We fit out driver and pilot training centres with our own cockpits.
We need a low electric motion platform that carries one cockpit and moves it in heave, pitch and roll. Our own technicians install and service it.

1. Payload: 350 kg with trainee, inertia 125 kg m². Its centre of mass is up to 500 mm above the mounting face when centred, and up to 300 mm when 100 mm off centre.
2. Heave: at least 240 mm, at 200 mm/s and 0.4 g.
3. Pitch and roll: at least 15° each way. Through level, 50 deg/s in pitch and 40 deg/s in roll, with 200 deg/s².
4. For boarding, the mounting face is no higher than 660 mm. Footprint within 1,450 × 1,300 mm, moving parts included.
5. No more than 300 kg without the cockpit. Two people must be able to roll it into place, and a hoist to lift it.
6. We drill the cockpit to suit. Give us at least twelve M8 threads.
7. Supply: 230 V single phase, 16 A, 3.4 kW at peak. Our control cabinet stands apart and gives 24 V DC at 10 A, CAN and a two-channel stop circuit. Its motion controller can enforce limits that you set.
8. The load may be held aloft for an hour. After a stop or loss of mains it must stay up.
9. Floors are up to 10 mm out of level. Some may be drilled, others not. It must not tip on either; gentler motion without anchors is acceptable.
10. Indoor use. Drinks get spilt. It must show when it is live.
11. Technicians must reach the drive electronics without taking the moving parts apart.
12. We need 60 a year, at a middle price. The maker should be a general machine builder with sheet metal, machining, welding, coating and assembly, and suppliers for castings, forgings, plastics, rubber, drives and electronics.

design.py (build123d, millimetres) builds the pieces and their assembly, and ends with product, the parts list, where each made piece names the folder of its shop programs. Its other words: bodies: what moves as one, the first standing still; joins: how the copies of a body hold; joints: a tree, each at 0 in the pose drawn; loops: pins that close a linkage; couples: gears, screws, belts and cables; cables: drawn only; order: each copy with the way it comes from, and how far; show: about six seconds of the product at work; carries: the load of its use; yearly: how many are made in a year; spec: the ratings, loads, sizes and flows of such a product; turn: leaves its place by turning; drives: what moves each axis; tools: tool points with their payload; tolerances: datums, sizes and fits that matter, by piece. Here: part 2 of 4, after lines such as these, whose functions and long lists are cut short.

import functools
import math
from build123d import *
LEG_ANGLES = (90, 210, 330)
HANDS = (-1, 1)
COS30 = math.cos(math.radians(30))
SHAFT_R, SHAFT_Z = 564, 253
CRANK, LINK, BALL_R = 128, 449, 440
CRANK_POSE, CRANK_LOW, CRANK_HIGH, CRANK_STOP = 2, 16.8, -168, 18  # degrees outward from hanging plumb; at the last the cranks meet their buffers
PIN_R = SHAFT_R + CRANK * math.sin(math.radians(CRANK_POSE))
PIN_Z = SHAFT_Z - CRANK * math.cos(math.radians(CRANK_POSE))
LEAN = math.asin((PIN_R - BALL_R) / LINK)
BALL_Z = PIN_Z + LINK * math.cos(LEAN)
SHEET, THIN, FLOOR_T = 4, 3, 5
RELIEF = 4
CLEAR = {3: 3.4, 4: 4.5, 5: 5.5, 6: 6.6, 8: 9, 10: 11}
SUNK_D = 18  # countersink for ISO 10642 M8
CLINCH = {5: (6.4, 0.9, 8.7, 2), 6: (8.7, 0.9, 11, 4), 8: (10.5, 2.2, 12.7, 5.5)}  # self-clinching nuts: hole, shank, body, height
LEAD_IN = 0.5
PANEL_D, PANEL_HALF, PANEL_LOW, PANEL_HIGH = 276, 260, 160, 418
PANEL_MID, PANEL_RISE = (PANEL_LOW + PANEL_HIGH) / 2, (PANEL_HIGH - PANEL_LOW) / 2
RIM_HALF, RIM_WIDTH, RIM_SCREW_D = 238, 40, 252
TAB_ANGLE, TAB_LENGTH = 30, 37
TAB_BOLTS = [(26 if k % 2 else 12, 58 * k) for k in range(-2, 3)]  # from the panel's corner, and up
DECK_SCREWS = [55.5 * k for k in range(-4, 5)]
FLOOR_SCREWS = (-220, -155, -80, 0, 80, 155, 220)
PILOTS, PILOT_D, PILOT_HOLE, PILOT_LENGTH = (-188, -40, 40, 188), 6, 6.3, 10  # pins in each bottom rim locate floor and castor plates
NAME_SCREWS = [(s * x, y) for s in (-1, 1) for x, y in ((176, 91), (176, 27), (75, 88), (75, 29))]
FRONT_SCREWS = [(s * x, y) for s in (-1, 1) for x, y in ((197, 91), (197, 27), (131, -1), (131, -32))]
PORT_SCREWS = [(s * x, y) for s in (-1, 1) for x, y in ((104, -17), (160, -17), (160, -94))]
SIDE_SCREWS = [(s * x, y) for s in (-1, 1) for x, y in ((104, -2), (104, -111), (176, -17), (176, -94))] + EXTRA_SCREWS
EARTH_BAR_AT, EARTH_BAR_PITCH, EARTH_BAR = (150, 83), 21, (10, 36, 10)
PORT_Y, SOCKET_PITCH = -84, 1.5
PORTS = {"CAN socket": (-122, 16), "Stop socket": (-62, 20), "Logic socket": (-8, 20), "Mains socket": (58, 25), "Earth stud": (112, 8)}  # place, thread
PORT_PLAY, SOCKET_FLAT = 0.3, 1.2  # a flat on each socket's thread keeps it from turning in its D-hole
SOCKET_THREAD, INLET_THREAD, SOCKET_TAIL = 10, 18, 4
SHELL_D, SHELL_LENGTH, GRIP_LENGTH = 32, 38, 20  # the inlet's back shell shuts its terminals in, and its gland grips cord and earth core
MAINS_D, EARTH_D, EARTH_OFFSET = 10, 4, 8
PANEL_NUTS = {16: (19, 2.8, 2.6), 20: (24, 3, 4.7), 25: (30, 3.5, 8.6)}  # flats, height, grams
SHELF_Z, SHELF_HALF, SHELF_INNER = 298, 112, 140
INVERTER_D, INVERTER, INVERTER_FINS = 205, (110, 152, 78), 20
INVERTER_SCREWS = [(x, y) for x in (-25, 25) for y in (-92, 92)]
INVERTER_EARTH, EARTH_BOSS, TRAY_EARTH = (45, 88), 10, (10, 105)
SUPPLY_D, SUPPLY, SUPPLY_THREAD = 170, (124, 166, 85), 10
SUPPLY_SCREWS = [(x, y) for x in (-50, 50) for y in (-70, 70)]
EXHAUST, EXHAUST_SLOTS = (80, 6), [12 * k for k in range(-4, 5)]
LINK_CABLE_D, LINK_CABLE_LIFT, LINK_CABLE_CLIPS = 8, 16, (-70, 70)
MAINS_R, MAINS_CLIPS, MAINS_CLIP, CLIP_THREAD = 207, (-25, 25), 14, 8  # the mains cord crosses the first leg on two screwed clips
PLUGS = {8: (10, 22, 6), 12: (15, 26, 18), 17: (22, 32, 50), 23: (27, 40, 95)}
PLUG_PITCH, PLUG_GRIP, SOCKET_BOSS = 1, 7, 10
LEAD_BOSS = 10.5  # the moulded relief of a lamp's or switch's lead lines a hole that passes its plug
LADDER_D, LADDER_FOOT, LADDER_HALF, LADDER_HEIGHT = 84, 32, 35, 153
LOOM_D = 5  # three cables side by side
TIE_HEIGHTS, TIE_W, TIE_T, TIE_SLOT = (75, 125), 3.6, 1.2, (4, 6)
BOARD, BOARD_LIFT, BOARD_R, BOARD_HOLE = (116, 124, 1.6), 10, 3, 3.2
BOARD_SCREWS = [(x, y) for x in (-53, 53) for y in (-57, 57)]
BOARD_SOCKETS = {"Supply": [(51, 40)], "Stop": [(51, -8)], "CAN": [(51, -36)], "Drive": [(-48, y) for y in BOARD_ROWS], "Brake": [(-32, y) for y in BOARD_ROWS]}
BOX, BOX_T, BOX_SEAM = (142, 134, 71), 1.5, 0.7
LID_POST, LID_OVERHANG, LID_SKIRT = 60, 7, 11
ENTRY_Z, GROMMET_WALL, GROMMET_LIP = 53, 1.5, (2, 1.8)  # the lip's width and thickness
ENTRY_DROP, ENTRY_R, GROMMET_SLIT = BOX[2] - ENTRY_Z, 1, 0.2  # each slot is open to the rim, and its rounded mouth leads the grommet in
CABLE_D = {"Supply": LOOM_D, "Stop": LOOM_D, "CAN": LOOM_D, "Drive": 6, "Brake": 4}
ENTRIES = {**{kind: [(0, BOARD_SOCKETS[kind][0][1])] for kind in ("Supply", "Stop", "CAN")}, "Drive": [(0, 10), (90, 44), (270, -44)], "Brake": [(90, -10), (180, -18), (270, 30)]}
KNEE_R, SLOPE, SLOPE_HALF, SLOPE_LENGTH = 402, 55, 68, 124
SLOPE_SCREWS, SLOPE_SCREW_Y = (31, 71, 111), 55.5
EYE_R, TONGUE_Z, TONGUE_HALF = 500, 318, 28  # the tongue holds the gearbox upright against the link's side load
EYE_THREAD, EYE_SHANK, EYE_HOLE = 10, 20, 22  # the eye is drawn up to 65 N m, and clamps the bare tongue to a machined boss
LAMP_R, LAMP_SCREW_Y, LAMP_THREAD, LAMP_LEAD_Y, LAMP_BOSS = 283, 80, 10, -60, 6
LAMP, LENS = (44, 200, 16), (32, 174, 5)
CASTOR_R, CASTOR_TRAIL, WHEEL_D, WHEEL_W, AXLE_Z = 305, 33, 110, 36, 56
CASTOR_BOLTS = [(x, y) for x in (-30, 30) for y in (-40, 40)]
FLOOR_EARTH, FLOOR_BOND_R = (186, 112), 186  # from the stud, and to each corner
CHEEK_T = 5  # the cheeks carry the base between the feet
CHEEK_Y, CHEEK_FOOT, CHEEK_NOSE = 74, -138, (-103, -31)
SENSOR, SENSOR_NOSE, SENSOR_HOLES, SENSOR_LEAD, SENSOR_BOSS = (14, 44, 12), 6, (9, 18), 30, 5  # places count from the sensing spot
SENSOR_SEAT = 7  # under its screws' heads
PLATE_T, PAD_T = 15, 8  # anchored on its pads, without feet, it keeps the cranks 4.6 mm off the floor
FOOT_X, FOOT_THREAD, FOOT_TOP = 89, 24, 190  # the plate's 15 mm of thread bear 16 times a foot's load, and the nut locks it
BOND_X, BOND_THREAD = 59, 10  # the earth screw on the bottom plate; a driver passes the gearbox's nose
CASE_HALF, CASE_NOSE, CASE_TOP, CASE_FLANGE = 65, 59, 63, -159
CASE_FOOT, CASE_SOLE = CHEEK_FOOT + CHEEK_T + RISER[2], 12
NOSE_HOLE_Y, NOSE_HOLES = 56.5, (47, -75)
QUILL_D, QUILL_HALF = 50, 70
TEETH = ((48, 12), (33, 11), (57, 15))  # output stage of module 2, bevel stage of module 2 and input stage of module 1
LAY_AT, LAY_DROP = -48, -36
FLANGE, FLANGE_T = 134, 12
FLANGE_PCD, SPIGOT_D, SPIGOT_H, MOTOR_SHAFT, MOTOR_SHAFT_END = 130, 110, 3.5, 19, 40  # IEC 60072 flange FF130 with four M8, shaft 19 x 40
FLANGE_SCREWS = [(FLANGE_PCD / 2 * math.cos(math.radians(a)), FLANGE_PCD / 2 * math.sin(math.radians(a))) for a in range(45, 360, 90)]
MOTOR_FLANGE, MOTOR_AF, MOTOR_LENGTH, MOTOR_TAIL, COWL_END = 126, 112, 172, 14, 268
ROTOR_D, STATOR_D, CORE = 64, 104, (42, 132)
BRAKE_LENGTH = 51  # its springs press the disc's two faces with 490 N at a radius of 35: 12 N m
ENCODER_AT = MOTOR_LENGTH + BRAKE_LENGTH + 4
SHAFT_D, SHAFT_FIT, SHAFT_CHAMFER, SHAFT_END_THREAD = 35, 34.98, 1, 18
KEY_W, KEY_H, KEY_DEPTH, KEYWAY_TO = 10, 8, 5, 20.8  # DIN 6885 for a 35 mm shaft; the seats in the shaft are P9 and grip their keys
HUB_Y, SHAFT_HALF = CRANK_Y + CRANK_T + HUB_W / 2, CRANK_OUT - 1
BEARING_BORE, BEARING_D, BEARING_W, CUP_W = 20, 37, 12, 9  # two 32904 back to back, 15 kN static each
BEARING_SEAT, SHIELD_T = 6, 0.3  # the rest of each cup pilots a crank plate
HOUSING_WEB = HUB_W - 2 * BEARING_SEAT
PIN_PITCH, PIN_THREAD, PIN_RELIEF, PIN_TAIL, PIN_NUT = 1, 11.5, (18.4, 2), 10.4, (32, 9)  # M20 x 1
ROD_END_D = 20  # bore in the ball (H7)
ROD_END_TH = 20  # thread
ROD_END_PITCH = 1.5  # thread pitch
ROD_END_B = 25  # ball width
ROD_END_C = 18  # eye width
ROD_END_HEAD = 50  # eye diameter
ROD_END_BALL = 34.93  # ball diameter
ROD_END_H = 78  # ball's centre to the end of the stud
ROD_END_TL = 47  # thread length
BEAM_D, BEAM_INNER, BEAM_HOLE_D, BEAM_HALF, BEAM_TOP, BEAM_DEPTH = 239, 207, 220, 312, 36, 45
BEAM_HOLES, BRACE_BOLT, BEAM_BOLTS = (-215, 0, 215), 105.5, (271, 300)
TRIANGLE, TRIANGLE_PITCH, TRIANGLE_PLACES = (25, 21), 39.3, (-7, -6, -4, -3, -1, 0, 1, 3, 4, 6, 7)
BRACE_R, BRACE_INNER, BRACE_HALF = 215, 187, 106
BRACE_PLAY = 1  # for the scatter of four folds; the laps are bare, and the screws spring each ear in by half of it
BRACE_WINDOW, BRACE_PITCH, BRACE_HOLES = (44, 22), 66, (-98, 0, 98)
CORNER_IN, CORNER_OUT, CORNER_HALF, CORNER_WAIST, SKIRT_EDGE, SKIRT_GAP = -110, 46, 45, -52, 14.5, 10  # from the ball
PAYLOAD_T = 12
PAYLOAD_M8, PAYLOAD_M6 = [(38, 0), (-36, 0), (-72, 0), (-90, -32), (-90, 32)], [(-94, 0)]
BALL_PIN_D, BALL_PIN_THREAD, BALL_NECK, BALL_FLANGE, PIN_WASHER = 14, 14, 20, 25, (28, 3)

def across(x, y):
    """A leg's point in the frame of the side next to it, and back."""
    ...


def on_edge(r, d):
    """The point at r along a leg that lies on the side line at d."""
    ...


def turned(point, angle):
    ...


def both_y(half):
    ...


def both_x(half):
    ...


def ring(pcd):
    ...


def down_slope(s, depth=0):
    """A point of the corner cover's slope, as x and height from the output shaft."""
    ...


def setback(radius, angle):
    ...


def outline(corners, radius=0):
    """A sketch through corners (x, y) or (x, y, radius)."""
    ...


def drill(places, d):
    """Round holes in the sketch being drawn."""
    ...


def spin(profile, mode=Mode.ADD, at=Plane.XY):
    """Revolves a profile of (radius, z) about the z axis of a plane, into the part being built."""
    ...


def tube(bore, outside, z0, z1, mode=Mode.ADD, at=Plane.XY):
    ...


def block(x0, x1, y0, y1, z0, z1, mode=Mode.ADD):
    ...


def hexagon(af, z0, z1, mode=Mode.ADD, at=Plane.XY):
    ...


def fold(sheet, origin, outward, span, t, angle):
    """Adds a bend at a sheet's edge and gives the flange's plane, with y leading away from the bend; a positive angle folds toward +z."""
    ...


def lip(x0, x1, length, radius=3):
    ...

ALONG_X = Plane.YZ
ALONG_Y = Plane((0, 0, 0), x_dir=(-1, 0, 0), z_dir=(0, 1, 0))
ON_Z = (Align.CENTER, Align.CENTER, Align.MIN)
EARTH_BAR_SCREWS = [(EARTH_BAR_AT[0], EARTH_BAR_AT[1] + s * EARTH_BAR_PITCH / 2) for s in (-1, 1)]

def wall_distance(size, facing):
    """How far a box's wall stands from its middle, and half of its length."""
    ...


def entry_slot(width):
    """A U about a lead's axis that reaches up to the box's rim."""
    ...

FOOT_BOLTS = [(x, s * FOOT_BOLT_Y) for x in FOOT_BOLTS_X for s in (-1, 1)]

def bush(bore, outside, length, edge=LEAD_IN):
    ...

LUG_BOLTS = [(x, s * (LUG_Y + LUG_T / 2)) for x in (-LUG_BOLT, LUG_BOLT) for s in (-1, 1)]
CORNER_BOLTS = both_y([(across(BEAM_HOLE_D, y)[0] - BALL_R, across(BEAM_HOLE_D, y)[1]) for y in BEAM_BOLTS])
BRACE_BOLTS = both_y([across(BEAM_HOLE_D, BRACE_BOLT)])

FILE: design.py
def make_payload_plate():
    with BuildPart() as part:
        with BuildSketch():
            add(outline(both_y([(CORNER_IN, 79, 14), (CORNER_WAIST, CORNER_HALF, 20), (CORNER_OUT + 1, CORNER_HALF, 6)])))
            drill(PAYLOAD_M8, 8)  # the cockpit's fixings
            drill(PAYLOAD_M6, 6)
        extrude(amount=PAYLOAD_T)
        with Locations(*[(x, y, PAYLOAD_T) for x, y in LUG_BOLTS + CORNER_BOLTS]):
            CounterSinkHole(CLEAR[8] / 2, SUNK_D / 2, PAYLOAD_T, 90)
    return part.part


def make_top_beam():
    """A channel, open inward; origin in the middle of its web's inner face. Its ends turn out along the lugs and fold in under the payload plates."""
    root, web, kink = BEAM_D - 2 * THIN, BEAM_DEPTH / 2 - 2 * THIN, setback(THIN, TAB_ANGLE)
    corner_r, corner_y = across(BEAM_D, BEAM_HALF)
    ball, flat, span = BALL_R - corner_r - kink, corner_y - 2 * THIN, BEAM_HALF - 2
    end, edge = ball + CORNER_OUT, SKIRT_EDGE - BEAM_TOP + BEAM_DEPTH / 2
    skirt = [(web, 0), (web, end), (web - 6, end, 2), (edge, end - 10, 3), (edge, ball - 16, 6), (-web, 6, 3), (-web, 0)]
    w, h = TRIANGLE[0] / 2, TRIANGLE[1] / 2
    with BuildPart() as part:
        with BuildSketch():
            Rectangle(2 * (BEAM_HALF - kink), 2 * web)
            for k in TRIANGLE_PLACES:
                x, s = k * TRIANGLE_PITCH, 1 if k % 3 == 0 else -1
                add(outline([(x - w, s * (h - 1)), (x + w, s * (h - 1)), (x, -s * (h + 1))], 2), mode=Mode.SUBTRACT)
        extrude(amount=THIN)
        for s in (1, -1):
            with BuildSketch(fold(Plane.XY, (0, s * web), s * 90, (-span, span), THIN, -90)):
                add(lip(-span, span, root - BEAM_INNER))
                drill([(y, root - BEAM_HOLE_D) for y in (*BEAM_HOLES, -BRACE_BOLT, BRACE_BOLT)], CLEAR[6])
                if s > 0:
                    drill(both_x([(y, root - BEAM_HOLE_D) for y in BEAM_BOLTS]), CLEAR[8])
            extrude(amount=THIN)
        for s in HANDS:
            side = fold(Plane.XY, (s * (BEAM_HALF - kink), 0), 90 - s * 90, (-web, web), THIN, TAB_ANGLE)
            with BuildSketch(side):
                add(outline([(-s * up, *rest) for up, *rest in skirt]))
            extrude(amount=THIN)
            with BuildSketch(fold(side, (-s * web, 0), 90 + s * 90, sorted((s * 1.2, s * end)), THIN, -90)):
                add(lip(*sorted((s * 1.2, s * end)), flat - SKIRT_GAP))
                drill([(s * (ball + x), flat - y) for x, y in LUG_BOLTS if y > 0], CLEAR[8])
            extrude(amount=THIN)
    return part.part


def make_brace():
    """A channel whose flanges lap over and under two beams; origin in the middle of its web's inner face."""
    web, root = (BEAM_DEPTH + BRACE_PLAY) / 2 - THIN, BRACE_R - 2 * THIN
    far, near = on_edge(BRACE_INNER, BEAM_D - 5)[1], on_edge(root + 6, BEAM_D - 5)[1]
    half = [(BRACE_HALF, 0), (BRACE_HALF, 4, 1.9), (BRACE_HALF + RELIEF, 4, 1.9), (BRACE_HALF + RELIEF, -6, 2), (near, -6, 5), (far, root - BRACE_INNER, 5)]
    with BuildPart() as part:
        with BuildSketch():
            Rectangle(2 * BRACE_HALF, 2 * web)
            with GridLocations(BRACE_PITCH, 0, 3, 1):
                RectangleRounded(*BRACE_WINDOW, 4, mode=Mode.SUBTRACT)
        extrude(amount=THIN)
        for s in (1, -1):
            with BuildSketch(fold(Plane.XY, (0, s * web), s * 90, (-BRACE_HALF, BRACE_HALF), THIN, -90)):
                add(outline(both_x(half)))
                drill([(y, root - r) for r, y in BRACE_BOLTS], CLEAR[6])
                drill([(y, (root - BRACE_INNER) / 2 + 1) for y in BRACE_HOLES], CLEAR[5])
            extrude(amount=THIN)
    return part.part


def make_interface_board():
    with BuildPart() as part:
        with BuildSketch():
            RectangleRounded(*BOARD[:2], BOARD_R)
            drill(BOARD_SCREWS, BOARD_HOLE)
            drill([(x, y + s * 3.96 / 2) for x, y in BOARD_SOCKETS["Supply"] + BOARD_SOCKETS["Brake"] for s in HANDS], 1.7)  # the pins of JST VH headers
        extrude(amount=BOARD[2])
    return part.part


# ======================================================================== bought: gearbox, about the output shaft
LAY_DISTANCE = math.hypot(LAY_AT, LAY_DROP)
OUTPUT_PINION = LAY_DISTANCE * TEETH[0][1] / sum(TEETH[0])
INPUT_PINION = -LAY_DROP * TEETH[2][1] / sum(TEETH[2])
BEVEL_WHEEL, BEVEL_PINION, MESH_PLAY = *TEETH[1], 0.1  # at module 2 the pitch radii are the numbers of teeth
LAY_AXIS = Plane((LAY_AT, 0, LAY_DROP), x_dir=(-1, 0, 0), z_dir=(0, 1, 0))
BEVEL_AXIS = Plane((0, 0, LAY_DROP), x_dir=(0, 1, 0), z_dir=(1, 0, 0))
QUILL_BEARING, QUILL_SEAL = (80, 36, 16), (65, 56, 8)  # outside, place, width
INPUT_D, INPUT_BEARING, INPUT_SEAL = 30, (55, -145, 13), (-147, 7)
INPUT_SHOULDER = INPUT_BEARING[1] + INPUT_BEARING[2]
TAPER, LAY_HALF, INPUT_ROOM = (15, 35, 11.75), 31, (-117, -97)  # 30202 on layshaft and bevel shaft, and the faces that they stand on
OUTPUT_FACE = (-30, 6)

def make_gearbox_housing():
    sole = CASE_FOOT + CASE_SOLE
    back = CASE_FLANGE + FLANGE_T
    with BuildPart() as part:
        with BuildSketch(Plane.XZ):
            add(outline([(back, CASE_FOOT), (55, CASE_FOOT), (55, 0), (20, CASE_TOP), (-50, CASE_TOP, 10), (back, 0)]))
        extrude(amount=40, both=True)
        with BuildSketch(Plane.XZ):
            add(outline([(55, -92), (55, CASE_TOP, 3), (-30, CASE_TOP, 8), (-62, 30), (-62, -50), (46, -50), (46, -92)]))
        extrude(amount=46, both=True)
        spin([(0, back), (CASE_TOP, back), (CASE_TOP, -82, 20), (48, -20), (0, -20)], at=ALONG_X)
        with BuildSketch(Plane.YZ.offset(CASE_FLANGE)):
            RectangleRounded(FLANGE, FLANGE, 8)
        extrude(amount=FLANGE_T)
        tube(0, 46, -49, 49, at=LAY_AXIS)
        for flats, half in ((108, 59), (98, CASE_HALF)):  # the stepped side covers
            with BuildSketch(Plane.XZ) as cover:
                RegularPolygon(flats / 2, 8, major_radius=False, rotation=22.5)
                fillet(cover.vertices(), 8)
            extrude(amount=half, both=True)
        with BuildSketch(Plane.XY.offset(CASE_TOP - 8)):  # top ledge
            add(outline(both_y([(-20, 40), (0, 58, 4), (22, 58, 4), (32, 46, 4), (48, 46)])))
        extrude(amount=8)
        block(39, 51, -CASE_HALF, CASE_HALF, CASE_FOOT, CASE_TOP)
        block(-112, 51, -CASE_HALF + 1, CASE_HALF - 1, CASE_FOOT, sole)
        block(back, -128, -58, 58, CASE_FOOT, -50)
        for s in (-1, 1):
            for pad in ([(38, CASE_TOP + 2), (CASE_HALF - 1, CASE_TOP + 2), (CASE_HALF - 1, 24), (45, 24), (38, 31)], [(38, CASE_FOOT), (CASE_HALF - 1, CASE_FOOT), (CASE_HALF - 1, -52), (45, -52), (38, -59)]):
                with BuildSketch(Plane.YZ.offset(39)):
                    add(outline([(s * y, z) for y, z in pad], 2))
                extrude(amount=CASE_NOSE - 39)
            with BuildSketch(Plane.XY.offset(-52)):  # a rib joins the pads
                add(outline([(50, s * 45), (CASE_NOSE - 1.5, s * 45, 2), (CASE_NOSE - 1.5, s * (CASE_HALF - 1), 2), (50, s * (CASE_HALF - 1))]))
            extrude(amount=76)
            for z in NOSE_HOLES:
                tube(0, 8, CASE_NOSE - 16, CASE_NOSE, Mode.SUBTRACT, Plane((0, s * NOSE_HOLE_Y, z), z_dir=(1, 0, 0)))
            for z in (-62, -92):
                tube(0, 7, 48, 58, Mode.SUBTRACT, Plane((-139, 0, z), z_dir=(0, s, 0)))
            side = Plane((0, 0, 0), z_dir=(0, s, 0))
            tube(0, QUILL_BEARING[0], QUILL_BEARING[1], QUILL_BEARING[1] + QUILL_BEARING[2], Mode.SUBTRACT, side)
            tube(0, QUILL_SEAL[0], QUILL_BEARING[1], CASE_HALF, Mode.SUBTRACT, side)
        with Locations(*[(x, y, CASE_FOOT) for x, y in FOOT_BOLTS]):
            Cylinder(CLEAR[8] / 2, CASE_SOLE, align=ON_Z, mode=Mode.SUBTRACT)
        eye, plug, seat = Plane((EYE_R - SHAFT_R, 0, 0)), Plane((26, 0, 0)), TONGUE_Z - SHAFT_Z
        tube(0, 26, 40, seat, at=eye)
        tube(0, EYE_THREAD, seat - EYE_HOLE, seat, Mode.SUBTRACT, eye)
        tube(0, 14, CASE_TOP, CASE_TOP + 3, at=plug)  # breather
        hexagon(6, CASE_TOP - 1, CASE_TOP + 3, Mode.SUBTRACT, plug)
        for y, z in FLANGE_SCREWS:
            tube(0, 8, CASE_FLANGE, back, Mode.SUBTRACT, Plane((0, y, z), z_dir=(1, 0, 0)))
        (near, far), seat, w = INPUT_ROOM, TAPER[1] / 2, TAPER[2]
        spin(both_y([(0, 36), (35, 36), (35, LAY_HALF), (50.5, LAY_HALF)]), Mode.SUBTRACT, ALONG_Y)  # oil rooms and bearing seats
        spin(both_y([(0, LAY_HALF + w + 1), (15, LAY_HALF + w + 1), (15, LAY_HALF + w), (seat, LAY_HALF + w), (seat, LAY_HALF), (35, LAY_HALF)]), Mode.SUBTRACT, LAY_AXIS)
        spin([(0, near - w - 1), (15, near - w - 1), (15, near - w), (seat, near - w), (seat, near), (30.5, near), (30.5, far), (seat, far), (seat, far + w), (15, far + w), (15, -66), (0, -66)],
             Mode.SUBTRACT, BEVEL_AXIS)
        spin([(0, CASE_FLANGE), (SPIGOT_D / 2, CASE_FLANGE), (SPIGOT_D / 2, CASE_FLANGE + 4), (INPUT_BEARING[0] / 2, CASE_FLANGE + 4), (INPUT_BEARING[0] / 2, INPUT_SHOULDER),
              (22, INPUT_SHOULDER), (22, INPUT_SHOULDER + 2.5), (16, INPUT_SHOULDER + 2.5), (16, far), (0, far)], Mode.SUBTRACT, ALONG_X)
    return part.part


def make_gearbox_output():
    with BuildPart() as part:
        tube(SHAFT_D, QUILL_D, -QUILL_HALF, QUILL_HALF, at=ALONG_Y)
        tube(SHAFT_D, 58, -QUILL_BEARING[1], OUTPUT_FACE[0], at=ALONG_Y)
        tube(SHAFT_D, 58, 24, QUILL_BEARING[1], at=ALONG_Y)
        tube(SHAFT_D, 2 * (LAY_DISTANCE - OUTPUT_PINION - MESH_PLAY), *OUTPUT_FACE, at=ALONG_Y)
        block(-KEY_W / 2, KEY_W / 2, -QUILL_HALF, QUILL_HALF, 0, KEYWAY_TO, Mode.SUBTRACT)
    return part.part


def make_gearbox_layshaft():
    r, shoulder, end, (a, b) = TAPER[0] / 2, LAY_HALF - 0.05, LAY_HALF + TAPER[2], OUTPUT_FACE
    toe = 2 * BEVEL_PINION / 3 + MESH_PLAY
    with BuildPart() as part:
        spin([(0, -end), (r, -end), (r, -shoulder), (r + 2, -shoulder), (r + 2, a), (OUTPUT_PINION, a), (OUTPUT_PINION, b), (r + 2, b), (r + 2, toe), (2 * BEVEL_WHEEL / 3, toe),
              (BEVEL_WHEEL, BEVEL_PINION + MESH_PLAY), (BEVEL_WHEEL, 17), (r + 2, 22), (r + 2, shoulder), (r, shoulder), (r, end), (0, end)], at=LAY_AXIS)
    return part.part


def make_gearbox_bevel_shaft():
    r, wheel, heel, (near, far) = TAPER[0] / 2, -LAY_DROP - INPUT_PINION - MESH_PLAY, LAY_AT - BEVEL_WHEEL, INPUT_ROOM
    toe = heel + BEVEL_WHEEL / 3
    with BuildPart() as part:
        spin([(0, near - TAPER[2]), (r, near - TAPER[2]), (r, near + 0.05), (r + 2, near + 0.05), (r + 2, near + 2), (wheel, near + 2), (wheel, far - 2), (r + 2, far - 2), (r + 2, far - 0.05),
              (r, far - 0.05), (r, heel - 3), (BEVEL_PINION, heel - 3), (BEVEL_PINION, heel), (2 * BEVEL_PINION / 3, toe), (0, toe)], at=BEVEL_AXIS)
    return part.part


def make_gearbox_input():
    """A sleeve with the first pinion, in its own bearing; the motor's keyed shaft slides in."""
    start, floor, bore, r, ring_at, (near, far) = CASE_FLANGE + 1, CASE_FLANGE + MOTOR_SHAFT_END + 0.5, MOTOR_SHAFT / 2 + 0.01, INPUT_D / 2, INPUT_BEARING[1], INPUT_ROOM
    with BuildPart() as part:
        spin([(bore, start + LEAD_IN), (bore + LEAD_IN, start), (r, start), (r, ring_at - 1.2), (r + 2, ring_at - 1.2), (r + 2, ring_at), (r, ring_at), (r, INPUT_SHOULDER), (r + 2, INPUT_SHOULDER),
              (r + 2, INPUT_SHOULDER + 2), (r, INPUT_SHOULDER + 2), (r, near + 1.5), (INPUT_PINION, near + 1.5), (INPUT_PINION, far - 1), (0, far - 1), (0, floor), (bore, floor)], at=ALONG_X)
        block(start, floor, -3, 3, 0, 12.3, Mode.SUBTRACT)
    return part.part


def rolling_bearing(bore, outside, width):
    a, b, band = bore / 2 + 0.025, outside / 2, (outside - bore) / 8
    with BuildPart() as part:
        spin([(a, 0), (a + band, 0), (a + band, 1), (b - band, 1), (b - band, 0), (b, 0), (b, width), (b - band, width), (b - band, width - 1), (a + band, width - 1), (a + band, width), (a, width)])
    return part.part


def make_output_bearing():  # 6010
    return rolling_bearing(QUILL_D, QUILL_BEARING[0], QUILL_BEARING[2])


def make_taper_bearing():  # 30202
    return rolling_bearing(*TAPER)


def make_input_bearing():  # 6006
    return rolling_bearing(INPUT_D, INPUT_BEARING[0], INPUT_BEARING[2])


def lip_seal(bore, outside, w):
    a, b = bore / 2, outside / 2
    with BuildPart() as part:
        spin([(a - 0.4, 2), (a + 3, 0), (a + 3, w - 3), (b - 3, w - 3), (b - 3, 0), (b + 0.15, 0), (b + 0.15, w), (a + 1, w)])
    return part.part


def make_output_seal():
    return lip_seal(QUILL_D, QUILL_SEAL[0], QUILL_SEAL[2])


def make_input_seal():
    return lip_seal(INPUT_D, INPUT_BEARING[0], INPUT_SEAL[1])


# ======================================================================== bought: sockets and plugs
# Each socket is its thread and the plane at its root, in the frame of its unit.
POWER_SOCKET = (17, Plane((14, 87, 135), z_dir=(1, 0, 0)))
BRAKE_SOCKET, ENCODER_SOCKET = ((d, Plane((0, MOTOR_AF / 2, z), z_dir=(0, 1, 0))) for d, z in ((8, 200), (12, 245)))
END_SOCKETS = {name: (d, Plane((x, s * INVERTER[1] / 2, z), z_dir=(0, s, 0)))
               for name, d, s, x, z in (("link", 17, -1, 0, 38), ("motor", 17, 1, 20, 38), ("switch", 8, 1, -30, 24), ("lamp", 8, 1, -11.5, 64))}
INVERTER_SOCKETS = {**END_SOCKETS, **{name: (12, Plane((-INVERTER[0] / 2, y, 64), z_dir=(-1, 0, 0))) for name, y in (("control", 0), ("encoder", 45))}}
MAINS_SOCKET = (23, Plane((-20, -SUPPLY[1] / 2, LINK_CABLE_LIFT), z_dir=(0, -1, 0)))
LINK_SOCKETS = [(17, Plane((INVERTER_D - SUPPLY_D, s * SUPPLY[1] / 2, z), z_dir=(0, s, 0))) for s, z in ((-1, LINK_CABLE_LIFT), (-1, 60), (1, LINK_CABLE_LIFT))]


def add_sockets(*sockets):
    for d, root in sockets:
        tube(0, d, 0, SOCKET_BOSS, at=root)
        tube(0, d - 3, SOCKET_BOSS - 6, SOCKET_BOSS, Mode.SUBTRACT, root)
        with Locations(root.location * Pos(d / 2 - 1.7, 0, SOCKET_BOSS - 3)):  # its key
            Box(1.4, 1, 6)


def make_plug(d):
    outside, length, _ = PLUGS[d]
    r, nose = outside / 2, d / 2 - 1.6
    with BuildPart() as part:
        spin([(0, -5.5), (nose, -5.5), (nose, 0), (d / 2, 0), (d / 2, -PLUG_GRIP), (r, -PLUG_GRIP), (r, 3), (r - 1, 3), (r - 1, 0.65 * length), (0.6 * r, length), (0, length)])
        block(nose - 1, nose, -0.6, 0.6, -5.5, 0, Mode.SUBTRACT)
    return part.part


# ======================================================================== bought: brake motor; z runs from its flange to its tail
MOTOR_BEARING = (20, 47, 14)  # 6204
MOTOR_BEARINGS = (4, MOTOR_LENGTH - 2 - MOTOR_BEARING[2])


def octagon(af, z0, z1, mode=Mode.ADD):
    with BuildSketch(Plane.XY.offset(z0)) as sketch:
        RegularPolygon(af / 2, 8, major_radius=False, rotation=22.5)
        fillet(sketch.vertices(), 6)
    extrude(sketch.sketch, z1 - z0, mode=mode)


def make_motor_housing():
    (a, b), seat, w, bore, elbow = MOTOR_BEARINGS, MOTOR_BEARING[1] / 2, MOTOR_BEARING[2], STATOR_D / 2, POWER_SOCKET[1].origin
    with BuildPart() as part:
        with BuildSketch():
            RectangleRounded(MOTOR_FLANGE, MOTOR_FLANGE, 8)
            drill(FLANGE_SCREWS, CLEAR[8])
        extrude(amount=FLANGE_T)
        r = SPIGOT_D / 2 - 0.01
        spin([(r - 10, 0), (r, 0), (r, LEAD_IN - SPIGOT_H), (r - LEAD_IN, -SPIGOT_H), (r - 10, -SPIGOT_H)])
        octagon(MOTOR_AF, FLANGE_T, MOTOR_LENGTH)
        with BuildSketch(ALONG_X.offset(-elbow.X)):
            with Locations((elbow.Y - 10, elbow.Z)):
                RectangleRounded(48, 28, 6)
        extrude(amount=2 * elbow.X)
        add_sockets(POWER_SOCKET)
        spin([(0, 0), (10.5, 0), (10.5, a), (seat, a), (seat, a + w + 2), (bore, a + w + 2), (bore, b - 2), (seat, b - 2), (seat, b + w), (10.5, b + w), (10.5, MOTOR_LENGTH), (0, MOTOR_LENGTH)], Mode.SUBTRACT)
    return part.part


def make_motor_stator():
    (a, b), bore, r = CORE, ROTOR_D / 2 + 0.6, STATOR_D / 2
    with BuildPart() as part:
        spin([(bore + 2, a - 18, 5), (r - 4, a - 18, 5), (r - 4, a), (r, a), (r, b), (r - 4, b), (r - 4, b + 18, 5), (bore + 2, b + 18, 5), (bore + 2, b), (bore, b), (bore, a), (bore + 2, a)])
    return part.part


def make_motor_rotor():
    """With brake disc and input sleeve it has 0.0013 kg m2."""
    r, j, tail, (a, b), end = MOTOR_SHAFT / 2, MOTOR_BEARING[0] / 2, MOTOR_TAIL / 2, MOTOR_BEARINGS, ENCODER_AT + 30
    with BuildPart() as part:
        spin([(0, -MOTOR_SHAFT_END), (r - 1, -MOTOR_SHAFT_END), (r, 1 - MOTOR_SHAFT_END), (r, 0), (j, 0), (j, a + MOTOR_BEARING[2]), (12.5, a + MOTOR_BEARING[2]), (12.5, CORE[0]), (ROTOR_D / 2, CORE[0]),
              (ROTOR_D / 2, CORE[1]), (12.5, CORE[1]), (12.5, b), (j, b), (j, MOTOR_LENGTH), (tail, MOTOR_LENGTH), (tail, end), (0, end)])
        block(-3, 3, 0, 12, 4 - MOTOR_SHAFT_END, -4)  # keys, DIN 6885 6 x 6 and 5 x 5
        block(-2.5, 2.5, 0, 9, MOTOR_LENGTH + 2, MOTOR_LENGTH + 18)
    return part.part


def make_motor_bearing():
    return rolling_bearing(*MOTOR_BEARING)


BRAKE_POSTS = [turned((45, 0), a) for a in (30, 150, 270)]


def make_brake_magnet():
    with BuildPart() as part:
        tube(31, 103, 13.2, BRAKE_LENGTH)
        with Locations(*BRAKE_POSTS):
            Cylinder(4.5, 14, align=ON_Z)
    return part.part


def make_brake_armature():
    with BuildPart() as part:
        with BuildSketch(Plane.XY.offset(7)):
            Circle(51)
            drill([(0, 0)], 31)
            drill(BRAKE_POSTS, 9.1)
        extrude(amount=6)
    return part.part


def make_brake_disc():
    with BuildPart() as part:
        spin([(MOTOR_TAIL / 2, 0), (39.5, 0), (39.5, 7), (15, 7), (15, 20), (MOTOR_TAIL / 2, 20)])
        block(-2.5, 2.5, 0, 9.3, 0, 20, Mode.SUBTRACT)
    return part.part


def make_encoder():
    foot = MOTOR_LENGTH + BRAKE_LENGTH - ENCODER_AT
    with BuildPart() as part:
        spin([(MOTOR_TAIL / 2 + 0.05, 0), (20, 0), (20, foot), (34, foot), (34, 0), (29, 0), (29, 36, 3), (MOTOR_TAIL / 2 + 0.05, 36)])
    return part.part


def make_motor_cowl():
    """It seals brake and encoder in."""
    with BuildPart() as part:
        octagon(MOTOR_AF, MOTOR_LENGTH, COWL_END)
        octagon(MOTOR_AF - 5, MOTOR_LENGTH, COWL_END - 2.5, Mode.SUBTRACT)
        add_sockets(BRAKE_SOCKET, ENCODER_SOCKET)
    return part.part


# ======================================================================== bought: electrics
def make_inverter():
    """A sealed case, cooled by the fins on its lid."""
    x, y, z = INVERTER
    with BuildPart() as part:
        with BuildSketch():
            RectangleRounded(x, 198, 5)
            drill(INVERTER_SCREWS, CLEAR[4])
        extrude(amount=3)
        with BuildSketch():
            RectangleRounded(x, y, 4)
        extrude(amount=z)
        with BuildSketch(Plane.XY.offset(z)):
            with GridLocations(0, 10, 1, 15):
                Rectangle(x, 2)
        extrude(amount=INVERTER_FINS)
        tube(0, 12, 0, EARTH_BOSS, at=Plane((*INVERTER_EARTH, 0)))
        tube(0, 4, 0, EARTH_BOSS, Mode.SUBTRACT, Plane((*INVERTER_EARTH, 0)))
        add_sockets(*INVERTER_SOCKETS.values())
    return part.part


def make_link_supply():
    x, y, z = SUPPLY
    with BuildPart() as part:
        with BuildSketch():
            RectangleRounded(x, y, 4)
        extrude(amount=z)
        with BuildSketch(ALONG_X.offset(-x / 2)):
            with Locations(*[(s, z / 2) for s in EXHAUST_SLOTS]):
                SlotOverall(z - 20, EXHAUST[1], rotation=90)
        extrude(amount=5, mode=Mode.SUBTRACT)
        with BuildSketch():
            with Locations(*[(0, s) for s in EXHAUST_SLOTS]):
                SlotOverall(*EXHAUST)
        extrude(amount=5, mode=Mode.SUBTRACT)
        with Locations(*SUPPLY_SCREWS):
            Cylinder(4 / 2, SUPPLY_THREAD, align=ON_Z, mode=Mode.SUBTRACT)
        add_sockets(MAINS_SOCKET, *LINK_SOCKETS)
    return part.part


def make_earth_bar():
    """Two screws hold it; the hole between them takes the tag."""
    with BuildPart() as part:
        with BuildSketch():
            Rectangle(*EARTH_BAR[:2])
            drill(both_y([(0, EARTH_BAR_PITCH / 2)]), 5)
            drill([(0, 0)], 4)
        extrude(amount=EARTH_BAR[2])
    return part.part


SOCKET_SIZES = {"Supply": (8.5, 7.9, 16), "Brake": (8.5, 7.9, 16), "Stop": (5.8, 17.4, 10), "CAN": (5.8, 9.9, 10), "Drive": (5.8, 27.4, 10)}


def make_board_plug(kind):  # a keyed header with its plug in
    w, length, h = SOCKET_SIZES[kind]
    with BuildPart() as part:
        Box(w, length, h, align=ON_Z)
        block(w / 2, w / 2 + 1, -1.5, 1.5, h / 2, h)
    return part.part


def make_standoff(length):
    with BuildPart() as part:
        hexagon(5.5, 0, length)
        tube(0, 3, -6, 0)
        tube(0, 3, length - 7, length, Mode.SUBTRACT)
    return part.part


def make_grommet(d):
    """Origin on the lead's axis, in the wall's outer face, with y up. It opens at its slit to take the lead, and fills its slot to the rim; the slot squeezes the slit shut, and the lid's seal holds it down."""
    slot, (width, t) = d + 2 * GROMMET_WALL, GROMMET_LIP
    with BuildPart() as part:
        extrude(entry_slot(slot + GROMMET_SLIT), -BOX_T)
        for z in (0, -BOX_T - t):
            with BuildSketch(Plane.XY.offset(z)):
                add(entry_slot(slot + 2 * width))
            extrude(amount=t)
        with BuildSketch(Plane.XY.offset(t)):
            Circle(d / 2)
            Rectangle(GROMMET_SLIT, ENTRY_DROP, align=(Align.CENTER, Align.MIN))
        extrude(amount=-BOX_T - 2 * t, mode=Mode.SUBTRACT)
    return part.part


STUD_TAIL = 26


def make_panel_socket(thread, length, flange, reach=SOCKET_THREAD):
    r, tail = thread / 2, reach + SOCKET_TAIL
    with BuildPart() as part:
        spin([(0, -tail), (r - 2, -tail), (r - 2, -reach), (r, -reach), (r, 0), (r - 1, 0), (r - 1, 10), (r + 1, 10), (r + 1, length, 2), (r - 3, length), (r - 3, length - 8), (0, length - 8)])
        block(-r, r, r - SOCKET_FLAT, r, -reach, 0, Mode.SUBTRACT)
        hexagon(flange, 0, 5)
        with BuildSketch(Plane.XY.offset(10)):  # grip flutes
            with PolarLocations(r + 1.6, 12):
                Circle(1.4)
        extrude(amount=length - 10, mode=Mode.SUBTRACT)
        with Locations(*[(x, y, length - 8) for x, y in ring(r)]):
            Cylinder(0.6, 6, align=ON_Z)
        block(-1, 1, r - 4, r - 2, length - 8, length)  # its key
    return part.part


INLET_D = PORTS["Mains socket"][1]
SHELL_AT = SHEET + PANEL_NUTS[INLET_D][1]  # behind the plate's face: it is drawn up against the inlet's nut
SHELL_THREAD, GRIP_THREAD = INLET_THREAD - SHELL_AT + 1.5, 8


def make_inlet_shell():
    with BuildPart() as part:
        spin(bush(INLET_D, SHELL_D, SHELL_LENGTH))
    return part.part


def make_inlet_gland():
    r = INLET_D / 2
    with BuildPart() as part:
        spin([(0, -GRIP_THREAD), (r, -GRIP_THREAD), (r, 0), (r + 1.5, 0), (r + 1.5, GRIP_LENGTH, 3), (0, GRIP_LENGTH)])
        hexagon(29, 0, 5)
        hexagon(29, 8, 15)
        with BuildSketch(Plane.XY.offset(-GRIP_THREAD)):
            Circle(MAINS_D / 2)
            with Locations((EARTH_OFFSET, 0)):
                Circle(EARTH_D / 2)
        extrude(amount=GRIP_THREAD + GRIP_LENGTH, mode=Mode.SUBTRACT)
    return part.part


def make_mains_clip():
    """The cord runs along y."""
    half, top = MAINS_CLIP / 2, LINK_CABLE_LIFT + MAINS_D / 2 + 1
    with BuildPart() as part:
        with BuildSketch(Plane.XZ):
            add(outline(both_x([(half, 0), (half, top, 2), (MAINS_D / 3, top), (MAINS_D / 3, LINK_CABLE_LIFT)])))
            drill([(0, LINK_CABLE_LIFT)], MAINS_D)
        extrude(amount=half, both=True)
        tube(0, 4, 0, CLIP_THREAD, Mode.SUBTRACT)
    return part.part


def make_earth_stud():
    with BuildPart() as part:
        tube(0, 8, -STUD_TAIL, 32)
        tube(0, 16, 0, 2)
        hexagon(13, 2, 9)
        tube(0, 16, 12, 14)
        hexagon(13, 14, 21)
    return part.part


def make_panel_nut(thread):
    af, h, _ = PANEL_NUTS[thread]
    with BuildPart() as part:
        hexagon(af, 0, h)
        tube(0, thread, 0, h, Mode.SUBTRACT)
    return part.part


EARTH_NUT_T = 8


def make_earth_nut():
    with BuildPart() as part:
        nut_body(8, 13, EARTH_NUT_T)
        spin([(4, 0), (8.9, 0), (8.9, 1.2), (6.5, 2.4), (4, 2.4)])
    return part.part


TAG_T, TAG_TUBE = 1.6, 4.2
TAG_REACH = {4: 14, 8: 22}


def make_ring_terminal(d):
    """The wire leaves along x."""
    r, reach = 7 * d / 8 + 0.5, TAG_REACH[d]
    with BuildPart() as part:
        with BuildSketch():
            Circle(r)
            add(outline(both_y([(0, r), (r, r), (reach - 6.5, 1.5)])))
            drill([(0, 0)], d + 0.3)
        extrude(amount=TAG_T)
        tube(2.6, TAG_TUBE, reach - 7, reach, at=Plane((0, 0, TAG_TUBE / 2), z_dir=(1, 0, 0)))
    return part.part


def make_cable_tie():
    """Closed round a rung of the ladder and the three cables on it."""
    half, deep = 3 * LOOM_D / 2, THIN + LOOM_D
    with BuildPart() as part:
        with BuildSketch():
            add(outline(both_y([(-TIE_T, half + TIE_T, TIE_T), (deep + TIE_T, half + TIE_T, LOOM_D / 2 + TIE_T)])))
            add(outline(both_y([(0, half), (deep, half, LOOM_D / 2)])), mode=Mode.SUBTRACT)
        extrude(amount=TIE_W / 2, both=True)
        block(-4.6, 0, -3.2, 3.2, -3.1, 3.1)  # its head
    return part.part


def make_cable_clip(d, lift):
    """The cable runs along x."""
    foot, side, top = d + 1, d / 2 + 1.2, lift + d / 2 + 0.9
    with BuildPart() as part:
        with BuildSketch(ALONG_X):
            add(outline(both_x([(foot, 0), (foot, 1.2), (side, 1.2), (side, top, 1.5), (d / 3, top), (d / 3, lift)])))
            drill([(0, lift)], d)
        extrude(amount=foot, both=True)
    return part.part


def make_reference_switch():
    """Origin under its sensing spot."""
    width, length, height = SENSOR
    with BuildPart() as part:
        with BuildSketch():
            with Locations((0, length / 2 - SENSOR_NOSE)):
                RectangleRounded(width, length, 2)
        extrude(amount=height)
        with Locations(*[(0, y, height) for y in SENSOR_HOLES]):
            CounterBoreHole(CLEAR[3] / 2, 3.1, height - SENSOR_SEAT)
        tube(8, 9, height - 0.3, height, Mode.SUBTRACT)
        tube(0, LEAD_BOSS, -SENSOR_BOSS, 0, at=Plane((0, SENSOR_LEAD, 0)))
    return part.part


def make_lamp_housing():
    with BuildPart() as part:
        with BuildSketch():
            RectangleRounded(*LAMP[:2], 12)
        extrude(amount=LAMP[2])
        fillet(part.edges().group_by(Axis.Z)[-1], 6)
        with Locations((0, -LAMP_SCREW_Y), (0, LAMP_SCREW_Y)):  # M4 inserts
            Cylinder(2, LAMP_THREAD, align=ON_Z, mode=Mode.SUBTRACT)
        tube(0, LEAD_BOSS, -LAMP_BOSS, 0, at=Plane((0, LAMP_LEAD_Y, 0)))
    return part.part


def make_lamp_lens():
    with BuildPart() as part:
        with BuildSketch():
            RectangleRounded(*LENS[:2], 4)
        extrude(amount=LENS[2])
        with BuildSketch(Plane.XY.offset(LENS[2])):
            with GridLocations(9.5, 10.5, 3, 16):
                Rectangle(8.5, 9.5)
        extrude(amount=1.5, taper=60)
    return part.part


# ======================================================================== bought: feet, castors, rod ends
def make_levelling_foot():
    r = FOOT_THREAD / 2
    with BuildPart() as part:
        spin([(0, 0), (30, 0, 1.5), (30, 10, 1), (27, 10), (27, 12), (30, 12, 1), (30, 25, 1.5), (20, 29), (r, 29), (r, FOOT_TOP, 9), (0, FOOT_TOP)])
        hexagon(32, 29, 43)
        tube(0, 4, -16, 16, Mode.SUBTRACT, Plane((0, 0, 36), z_dir=(0, 1, 0)))  # for the pin that fixes the hexagon on the stud
    return part.part


FOOT_WASHER_T, FOOT_NUT_T = 7, 18


def make_foot_washer():
    with BuildPart() as part:
        spin([(12.5, 0), (22, 0), (22, 2), (18, 4), (18, FOOT_WASHER_T), (12.5, FOOT_WASHER_T)])
    return part.part


CASTOR_TOP = PANEL_LOW - FLOOR_T
FORK_TOP, FORK_Y = CASTOR_TOP - 20, WHEEL_W / 2 + 3


def make_castor_mount():
    with BuildPart() as part:
        with BuildSketch(Plane.XY.offset(CASTOR_TOP - 4)):
            RectangleRounded(85, 100, 10)
            drill(CASTOR_BOLTS, CLEAR[8])
        extrude(amount=4)
        tube(0, 66, FORK_TOP, CASTOR_TOP - 4)
        spin([(0, FORK_TOP), (8, FORK_TOP), (8, FORK_TOP - 6), (13, FORK_TOP - 6), (13, FORK_TOP - 9), (0, FORK_TOP - 9)])  # king pin
    return part.part


def make_castor_fork():
    axle = Plane((-CASTOR_TRAIL, 0, AXLE_Z), z_dir=(0, -1, 0))
    with BuildPart() as part:
        tube(16.1, 60, FORK_TOP - 6, FORK_TOP)
        for offset in (-FORK_Y - 4, FORK_Y):
            with BuildSketch(Plane.XZ.offset(offset)):
                add(outline([(-22, FORK_TOP), (18, FORK_TOP), (8 - CASTOR_TRAIL, AXLE_Z - 20, 14), (-22 - CASTOR_TRAIL, AXLE_Z - 10, 14)]))
            extrude(amount=4)
        tube(0, 12, -FORK_Y - 4, FORK_Y + 17, at=axle)
        hexagon(21, -FORK_Y - 11, -FORK_Y - 4, at=axle)
        hexagon(19, FORK_Y + 4, FORK_Y + 14, at=axle)
    return part.part


TYRE_T = 5


def make_castor_wheel():
    rim, w = WHEEL_D / 2 - TYRE_T, WHEEL_W / 2
    with BuildPart() as part:
        spin(both_y([(6.05, FORK_Y - 0.1), (15, FORK_Y - 0.1), (18, 6), (rim - 5, 6), (rim - 3, w), (rim, w)]))
        with BuildSketch():
            with PolarLocations(32, 3, start_angle=270):
                Rectangle(34, 4)
        extrude(amount=w - 3, both=True)
    return part.part


def make_castor_tyre():
    with BuildPart() as part:
        spin(both_y([(WHEEL_D / 2 - TYRE_T, WHEEL_W / 2), (WHEEL_D / 2, WHEEL_W / 2, 3)]))
    return part.part

def make_rod_end_body():
    with BuildPart() as body:
        with Locations(Location((0, 0, 0), (90, 0, 0))):
            Cylinder(ROD_END_HEAD / 2, ROD_END_C)
        fillet(body.edges().filter_by(GeomType.CIRCLE), ROD_END_C * 0.15)
        with BuildSketch(Plane.XZ):  # half of the neck and stud, turned about z
            with BuildLine():
                Polyline((0, -ROD_END_BALL / 4 - ROD_END_HEAD / 4), (ROD_END_TH * 0.58, -ROD_END_BALL / 4 - ROD_END_HEAD / 4), (ROD_END_TH * 0.56, -ROD_END_HEAD / 2 - ROD_END_PITCH), (ROD_END_TH / 2, ROD_END_TL - ROD_END_H), (ROD_END_TH / 2, ROD_END_PITCH - ROD_END_H), (ROD_END_TH / 2 - ROD_END_PITCH * 0.7, -ROD_END_H), (0, -ROD_END_H), close=True)
            make_face()
        revolve(axis=Axis.Z)
        with Locations(Location((0, ROD_END_C / 2, 0), (90, 0, 0)), Location((0, -ROD_END_C / 2, 0), (90, 0, 0))):
            Cylinder(ROD_END_BALL * 0.35 + ROD_END_HEAD * 0.15, ROD_END_C * 0.1, mode=Mode.SUBTRACT)  # the race lies a little below the eye's faces
        Sphere(ROD_END_BALL / 2 + 0.03, mode=Mode.SUBTRACT)
    return body.part


def make_rod_end_ball():
    with BuildPart() as ball:
        Sphere(ROD_END_BALL / 2)
        Box(ROD_END_BALL, ROD_END_B, ROD_END_BALL, mode=Mode.INTERSECT)
        with Locations(Location((0, 0, 0), (90, 0, 0))):
            Cylinder(ROD_END_D / 2, ROD_END_B, mode=Mode.SUBTRACT)
    return ball.part


# ======================================================================== bought: standard parts
HEADS = {3: (5.5, 2.5), 4: (7, 3), 5: (8.5, 4), 6: (10, 5), 8: (13, 6)}  # ISO 4762: head, key
BUTTONS = {4: (7.6, 2.2, 2.5), 5: (9.5, 2.75, 3), 6: (10.5, 3.3, 4), 8: (14, 4.4, 5)}  # ISO 7380: head, height, key
LOCK_NUTS = {6: (10, 5.2, 7), 8: (13, 6.8, 9.2)}  # ISO 7040: flats, hexagon, whole
STRONG_NUTS = {5: (8, 4.4, 6.8), 6: (10, 4.9, 8), 8: (13, 6.4, 9.5)}  # ISO 7040
PITCH = {3: 0.5, 4: 0.7, 5: 0.8, 6: 1, 8: 1.25, 10: 1.5, ROD_END_TH: ROD_END_PITCH, 24: 3}
WASHER_T, TOOTHED_T = 1.6, 0.8


def shank(d, length):
    return [(d / 2, d / 10 - length), (d / 2 - d / 10, -length), (0, -length)]


def make_cap_screw(d, length, washer=0):
    """With a captive washer the origin lies under the washer."""
    head, key = HEADS[d]
    top = washer + d
    seat = [(head / 2, washer), (d, washer), (d, 0)] if washer else [(head / 2, 0)]
    with BuildPart() as part:
        spin([(0, top), (head / 2 - d / 10, top), (head / 2, top - d / 10), *seat, (d / 2, 0), *shank(d, length - washer)])
        hexagon(key, top - 0.55 * d, top, Mode.SUBTRACT)
    return part.part


def make_button_screw(d, length):
    head, h, key = BUTTONS[d]
    with BuildPart() as part:
        spin([(0, h), (0.65 * key, h), (0.45 * head, 0.4 * h), (head / 2, 0.15 * h), (head / 2, 0), (d / 2, 0), *shank(d, length)])
        hexagon(key, 0.3 * h, h, Mode.SUBTRACT)
    return part.part


def make_sunk_screw(length):
    with BuildPart() as part:
        spin([(0, 0), (8.96, 0), (4, -4.96), *shank(8, length)])
        hexagon(5, -3.5, 0, Mode.SUBTRACT)
    return part.part


def nut_body(d, af, h):
    corner = af / 2 / COS30
    hexagon(af, 0, h)
    spin([(d / 2, 0), (af / 2, 0), (corner, h / 8), (corner, h * 7 / 8), (af / 2, h), (d / 2, h)], Mode.INTERSECT)


def make_nut(d, af, h):
    with BuildPart() as part:
        nut_body(d, af, h)
    return part.part


def make_lock_nut(d, sizes=LOCK_NUTS, washer=0):
    """With a captive washer the origin lies under the washer."""
    af, h, whole = sizes[d]
    with BuildPart() as part:
        nut_body(d, af, washer + h)
        spin([(d / 2, washer + h), (0.47 * af, washer + h), (0.4 * af, washer + whole), (d / 2, washer + whole)])
        if washer:
            tube(d, 2 * d, 0, washer)
    return part.part


def make_clinch_nut(d):
    hole, neck, body, h = CLINCH[d]
    with BuildPart() as part:
        spin([(d / 2, -neck), (hole / 2, -neck), (hole / 2, 0), (body / 2, 0), (body / 2, h), (d / 2, h)])
    return part.part


def make_pilot_pin():
    r = PILOT_D / 2
    with BuildPart() as part:
        spin([(0, 0.5), (r + 1.1, 0.5), (r + 1.1, 0), (r, 0), (r, 3 - PILOT_LENGTH), (r - 1.2, -PILOT_LENGTH), (0, -PILOT_LENGTH)])
    return part.part


def make_pin_washer():
    with BuildPart() as part:
        tube(CLEAR[8], PIN_WASHER[0], 0, PIN_WASHER[1])
    return part.part


def make_key(length):
    with BuildPart() as part:
        with BuildSketch():
            SlotOverall(length, KEY_W, rotation=90)
        extrude(amount=KEY_H)
    return part.part


def make_square_key(length):
    with BuildPart() as part:
        Box(KEY_W, length, KEY_H, align=ON_Z)
        chamfer(part.edges().filter_by(Axis.Y, reverse=True), LEAD_IN)
    return part.part


RACEWAY = (15.3, 17.2)  # the cup's radii at its back and its front


def make_bearing_cup():
    """Origin in its back face, which lies on the housing's web."""
    r = BEARING_D / 2
    with BuildPart() as part:
        spin([(RACEWAY[0], 0), (r - 0.3, 0), (r, 0.3), (r, CUP_W - 0.3), (r - 0.3, CUP_W), (RACEWAY[1], CUP_W)])
    return part.part


def make_bearing_cone():
    r, slope = BEARING_BORE / 2, (RACEWAY[1] - RACEWAY[0]) / CUP_W
    rollers = [(RACEWAY[0] + slope * z - 0.04, z) for z in (1, CUP_W - 0.5)]
    with BuildPart() as part:
        spin([(r, 0), (r + 2, 0), (r + 2, 1), *rollers, (r + 4, BEARING_W - 1.5), (r + 4, BEARING_W), (r, BEARING_W)])
    return part.part


def make_bearing_shield():
    """Clamped on the cone's back; its rim runs on the cup's front and keeps the grease in."""
    r, rim = BEARING_BORE / 2, CUP_W + 0.05
    with BuildPart() as part:
        spin([(r + 0.05, BEARING_W), (r + 4.2, BEARING_W), (RACEWAY[1] + 0.2, rim), (RACEWAY[1] + 0.7, rim), (r + 4.4, BEARING_W + SHIELD_T), (r + 0.05, BEARING_W + SHIELD_T)])
    return part.part


def make_pin_nut():
    r, (outside, h) = BEARING_BORE / 2, PIN_NUT
    with BuildPart() as part:
        spin([(r, 0), (r + 3, 0), (outside / 2, 1.5), (outside / 2, h - 3), (r + 3.5, h - 3), (r + 3.5, h), (r, h)])
        with PolarLocations(outside / 2, 4):
            Box(4, 4, h, align=ON_Z, mode=Mode.SUBTRACT)
    return part.part


EYE_RING, EYE_COLLAR = (45, 25), (25, 8)  # as DIN 580 M10: outside and inside; diameter and height


def make_lifting_eye():
    (outside, inside), (collar, height) = EYE_RING, EYE_COLLAR
    with BuildPart() as part:
        with Locations(Location((0, 0, outside / 2), (90, 0, 0))):
            Torus((outside + inside) / 4, (outside - inside) / 4)
        spin([(0, height), (collar / 2 - 3, height), (collar / 2, height - 3), (collar / 2, 0), (EYE_THREAD / 2, 0), *shank(EYE_THREAD, EYE_SHANK)])
    return part.part


# ======================================================================== places
def at(x, y, z, up=(0, 0, 1)):
    return Plane((x, y, z), z_dir=up).location


def upright(x, z):
    return Plane((x, 0, z), x_dir=(0, 1, 0), z_dir=(1, 0, 0)).location


LEGS = [Rot(0, 0, a) for a in LEG_ANGLES]
SIDES = [Rot(0, 0, a - 60) for a in LEG_ANGLES]  # connector side, service side, front
FLIP = Rot(180, 0, 0)
UP, DOWN = (0, 0, 1), (0, 0, -1)
SHAFT = Pos(SHAFT_R, 0, SHAFT_Z)
TURNING = SHAFT * Rot(0, -CRANK_POSE, 0)
MOTOR = SHAFT * Plane((CASE_FLANGE, 0, 0), x_dir=(0, -1, 0), z_dir=(-1, 0, 0)).location
ARCH = Plane((PIN_R, 0, PIN_Z), x_dir=(0, 1, 0), z_dir=(math.cos(LEAN), 0, math.sin(LEAN))).location
ROD = ARCH * Plane((0, LINK, 0), x_dir=(0, 0, 1), z_dir=(0, 1, 0)).location
BALL = Pos(BALL_R, 0, BALL_Z)
WALL = upright(PANEL_D - SHEET, PANEL_MID)
SOLE = SHAFT * Pos(0, 0, CHEEK_FOOT - PLATE_T)
CASTOR = Pos(CASTOR_R, 0, 0)
WHEEL = CASTOR * Pos(-CASTOR_TRAIL, 0, AXLE_Z) * ALONG_Y.location
SHELF = Pos(INVERTER_D, 0, SHELF_Z + SHEET)
BOARD_BOX = SIDES[0] * Pos(0, 0, PANEL_LOW + LADDER_HEIGHT)
PCB = BOARD_BOX * Pos(0, 0, BOX_T + BOARD_LIFT)
BOX_LID = PCB * Pos(0, 0, BOARD[2] + LID_POST)
GROMMETS = {kind: [BOARD_BOX * Rot(0, 0, facing) * upright(wall_distance(BOX, facing)[0], ENTRY_Z) * Pos(left, 0) for facing, left in entries] for kind, entries in ENTRIES.items()}
GROMMET_SIZES = {"Loom grommet": LOOM_D, "Drive grommet": CABLE_D["Drive"], "Brake grommet": CABLE_D["Brake"]}
LADDER = SIDES[0] * Pos(LADDER_D, 0, PANEL_LOW)
LINK_SUPPLY = SIDES[1] * Pos(SUPPLY_D, 0, PANEL_LOW)
STUD = SIDES[0] * WALL * Pos(PORTS["Earth stud"][0], PORT_Y) * FLIP
STUD_TAGS = [STUD * Pos(0, 0, EARTH_NUT_T + n * TAG_T) * Rot(0, 0, a) for n, a in enumerate((-90, 90))]  # from the inlet, and to the floor
INLET_SHELL = SIDES[0] * WALL * Pos(PORTS["Mains socket"][0], PORT_Y, SHEET - SHELL_AT) * FLIP
FLOOR_TAG = SIDES[0] * Pos(*FLOOR_EARTH, PANEL_LOW)
INVERTER_TAGS = [side * SHELF * Pos(*INVERTER_EARTH, EARTH_BOSS) * Rot(0, 0, 90) for side in SIDES]
WALL_TAGS = [side * WALL * Pos(*EARTH_BAR_AT, -EARTH_BAR[2]) * Rot(0, 180, 0) for side in SIDES[:2]] + [SIDES[2] * SHELF * Pos(*TRAY_EARTH) * Rot(0, 0, 90)]
BOND_TAGS = [leg * Pos(FLOOR_BOND_R, 0, PANEL_LOW) for leg in LEGS]
SOLE_TAGS = [leg * SOLE * Pos(BOND_X, 0, PLATE_T) * Rot(0, 0, 180) for leg in LEGS]
EARTH_TAGS = [*INVERTER_TAGS, *WALL_TAGS, FLOOR_TAG, *BOND_TAGS, *SOLE_TAGS]
PLUGGED = [*[(leg * MOTOR, socket) for leg in LEGS for socket in (POWER_SOCKET, BRAKE_SOCKET, ENCODER_SOCKET)],
           *[(side * SHELF, socket) for side in SIDES for socket in INVERTER_SOCKETS.values()], *[(LINK_SUPPLY, socket) for socket in (MAINS_SOCKET, *LINK_SOCKETS)]]


def outboard(s, y):
    """Across the leg at y on hand s, with z pointing away from the leg's middle and y up."""
    return Plane((0, s * y, 0), x_dir=(-s, 0, 0), z_dir=(0, s, 0)).location


def crank(y, places=((0, 0),), flip=Location()):
    return [TURNING * outboard(s, y) * Pos(*p) * flip for s in HANDS for p in places]


def pin(y, flip=Location()):
    return [Pos(PIN_R, 0, PIN_Z) * Rot(0, -math.degrees(LEAN), 0) * outboard(s, y) * flip for s in HANDS]


def cheek(s):
    return SHAFT * Plane((0, s * CHEEK_Y, 0), x_dir=(1, 0, 0), z_dir=(0, -1, 0)).location


def tab(s, along, up, out):
    """On a panel's end tab; out counts from the tab's outer face."""
    return WALL * Pos(s * PANEL_HALF, up, SHEET) * Rot(0, s * TAB_ANGLE, 0) * Pos(s * along, 0, out)


def wall(places, z=SHEET):
    return [WALL * Pos(x, y, z) for x, y in places]


def behind(places, z=0):
    return [place * FLIP for place in wall(places, z)]


def on_slope(depth):
    """The corner cover's screws, so deep under its face."""
    return [SHAFT * at(x, s * SLOPE_SCREW_Y, z, SLOPE_UP) for s in HANDS for x, z in (down_slope(d, depth) for d in SLOPE_SCREWS)]


def legs(*places):
    return [leg * p for leg in LEGS for p in places]


def sides(*places, which=(0, 1, 2)):
    return [SIDES[k] * p for k in which for p in places]


BEARING_PLACES = pin(HUB_Y - HOUSING_WEB / 2, FLIP) + pin(HUB_Y + HOUSING_WEB / 2)
BEAM_MID = BALL_Z + BEAM_TOP - BEAM_DEPTH / 2
TOP = BEAM_TOP + PAYLOAD_T
SLOPE_UP = (math.sin(math.radians(SLOPE)), 0, math.cos(math.radians(SLOPE)))
PLACES = {
    "Floor": [Pos(0, 0, PANEL_LOW - FLOOR_T)],
    "Deck": [Pos(0, 0, PANEL_HIGH)],
    "Front panel": sides(WALL, which=[2]),
    "Side panel": sides(WALL, which=[0, 1]),
    "Front tray": sides(WALL * Pos(0, 0, -SHEET), which=[2]),
    "Side tray": sides(WALL * Pos(0, 0, -SHEET), which=[0, 1]),
    "Name plate": sides(WALL, which=[2]),
    "Connector plate": sides(WALL, which=[0]),
    "Service plate": sides(WALL, which=[1]),
    "Front tray screw": sides(*wall(FRONT_SCREWS), which=[2]),
    "Tray nut": sides(*behind(FRONT_SCREWS, -SHEET), which=[2]),
    "Name plate screw": sides(*wall(NAME_SCREWS), which=[2]),
    "Side tray screw": sides(*wall(SIDE_SCREWS + PORT_SCREWS), which=[0, 1]),
    "Earth bar": sides(*wall([EARTH_BAR_AT], -EARTH_BAR[2]), which=[0, 1]),
    "Earth bar screw": sides(*wall(EARTH_BAR_SCREWS), which=[0, 1]),
    **{name: sides(*wall([(x, PORT_Y)]), which=[0]) for name, (x, _) in PORTS.items()},
    **{f"M{size} panel nut": sides(*behind([(x, PORT_Y) for x, d in PORTS.values() if d == size]), which=[0]) for size in PANEL_NUTS},
    "Inlet shell": [INLET_SHELL],
    "Inlet gland": [INLET_SHELL * Pos(0, 0, SHELL_LENGTH)],
    "Mains clip": [LEGS[0] * Pos(MAINS_R, y, PANEL_LOW) for y in MAINS_CLIPS],
    "Clip screw": [LEGS[0] * at(MAINS_R, y, PANEL_LOW - FLOOR_T, DOWN) for y in MAINS_CLIPS],
    "Earth nut": [STUD, STUD * Pos(0, 0, EARTH_NUT_T + 2 * TAG_T)],
    "Stud tag": STUD_TAGS,
    "Pilot pin": sides(*[Pos(RIM_SCREW_D, y, PANEL_LOW + SHEET) for y in PILOTS]),
    "Rim nut": sides(*[at(RIM_SCREW_D, y, PANEL_HIGH - SHEET, DOWN) for y in DECK_SCREWS], *[Pos(RIM_SCREW_D, y, PANEL_LOW + SHEET) for y in FLOOR_SCREWS]),
    "Clinch nut": sides(*[tab(s, *b, -SHEET) * FLIP for s in HANDS for b in TAB_BOLTS]),
    "Cheek bolt": sides(*[tab(s, *b, CHEEK_T) for s in HANDS for b in TAB_BOLTS]),
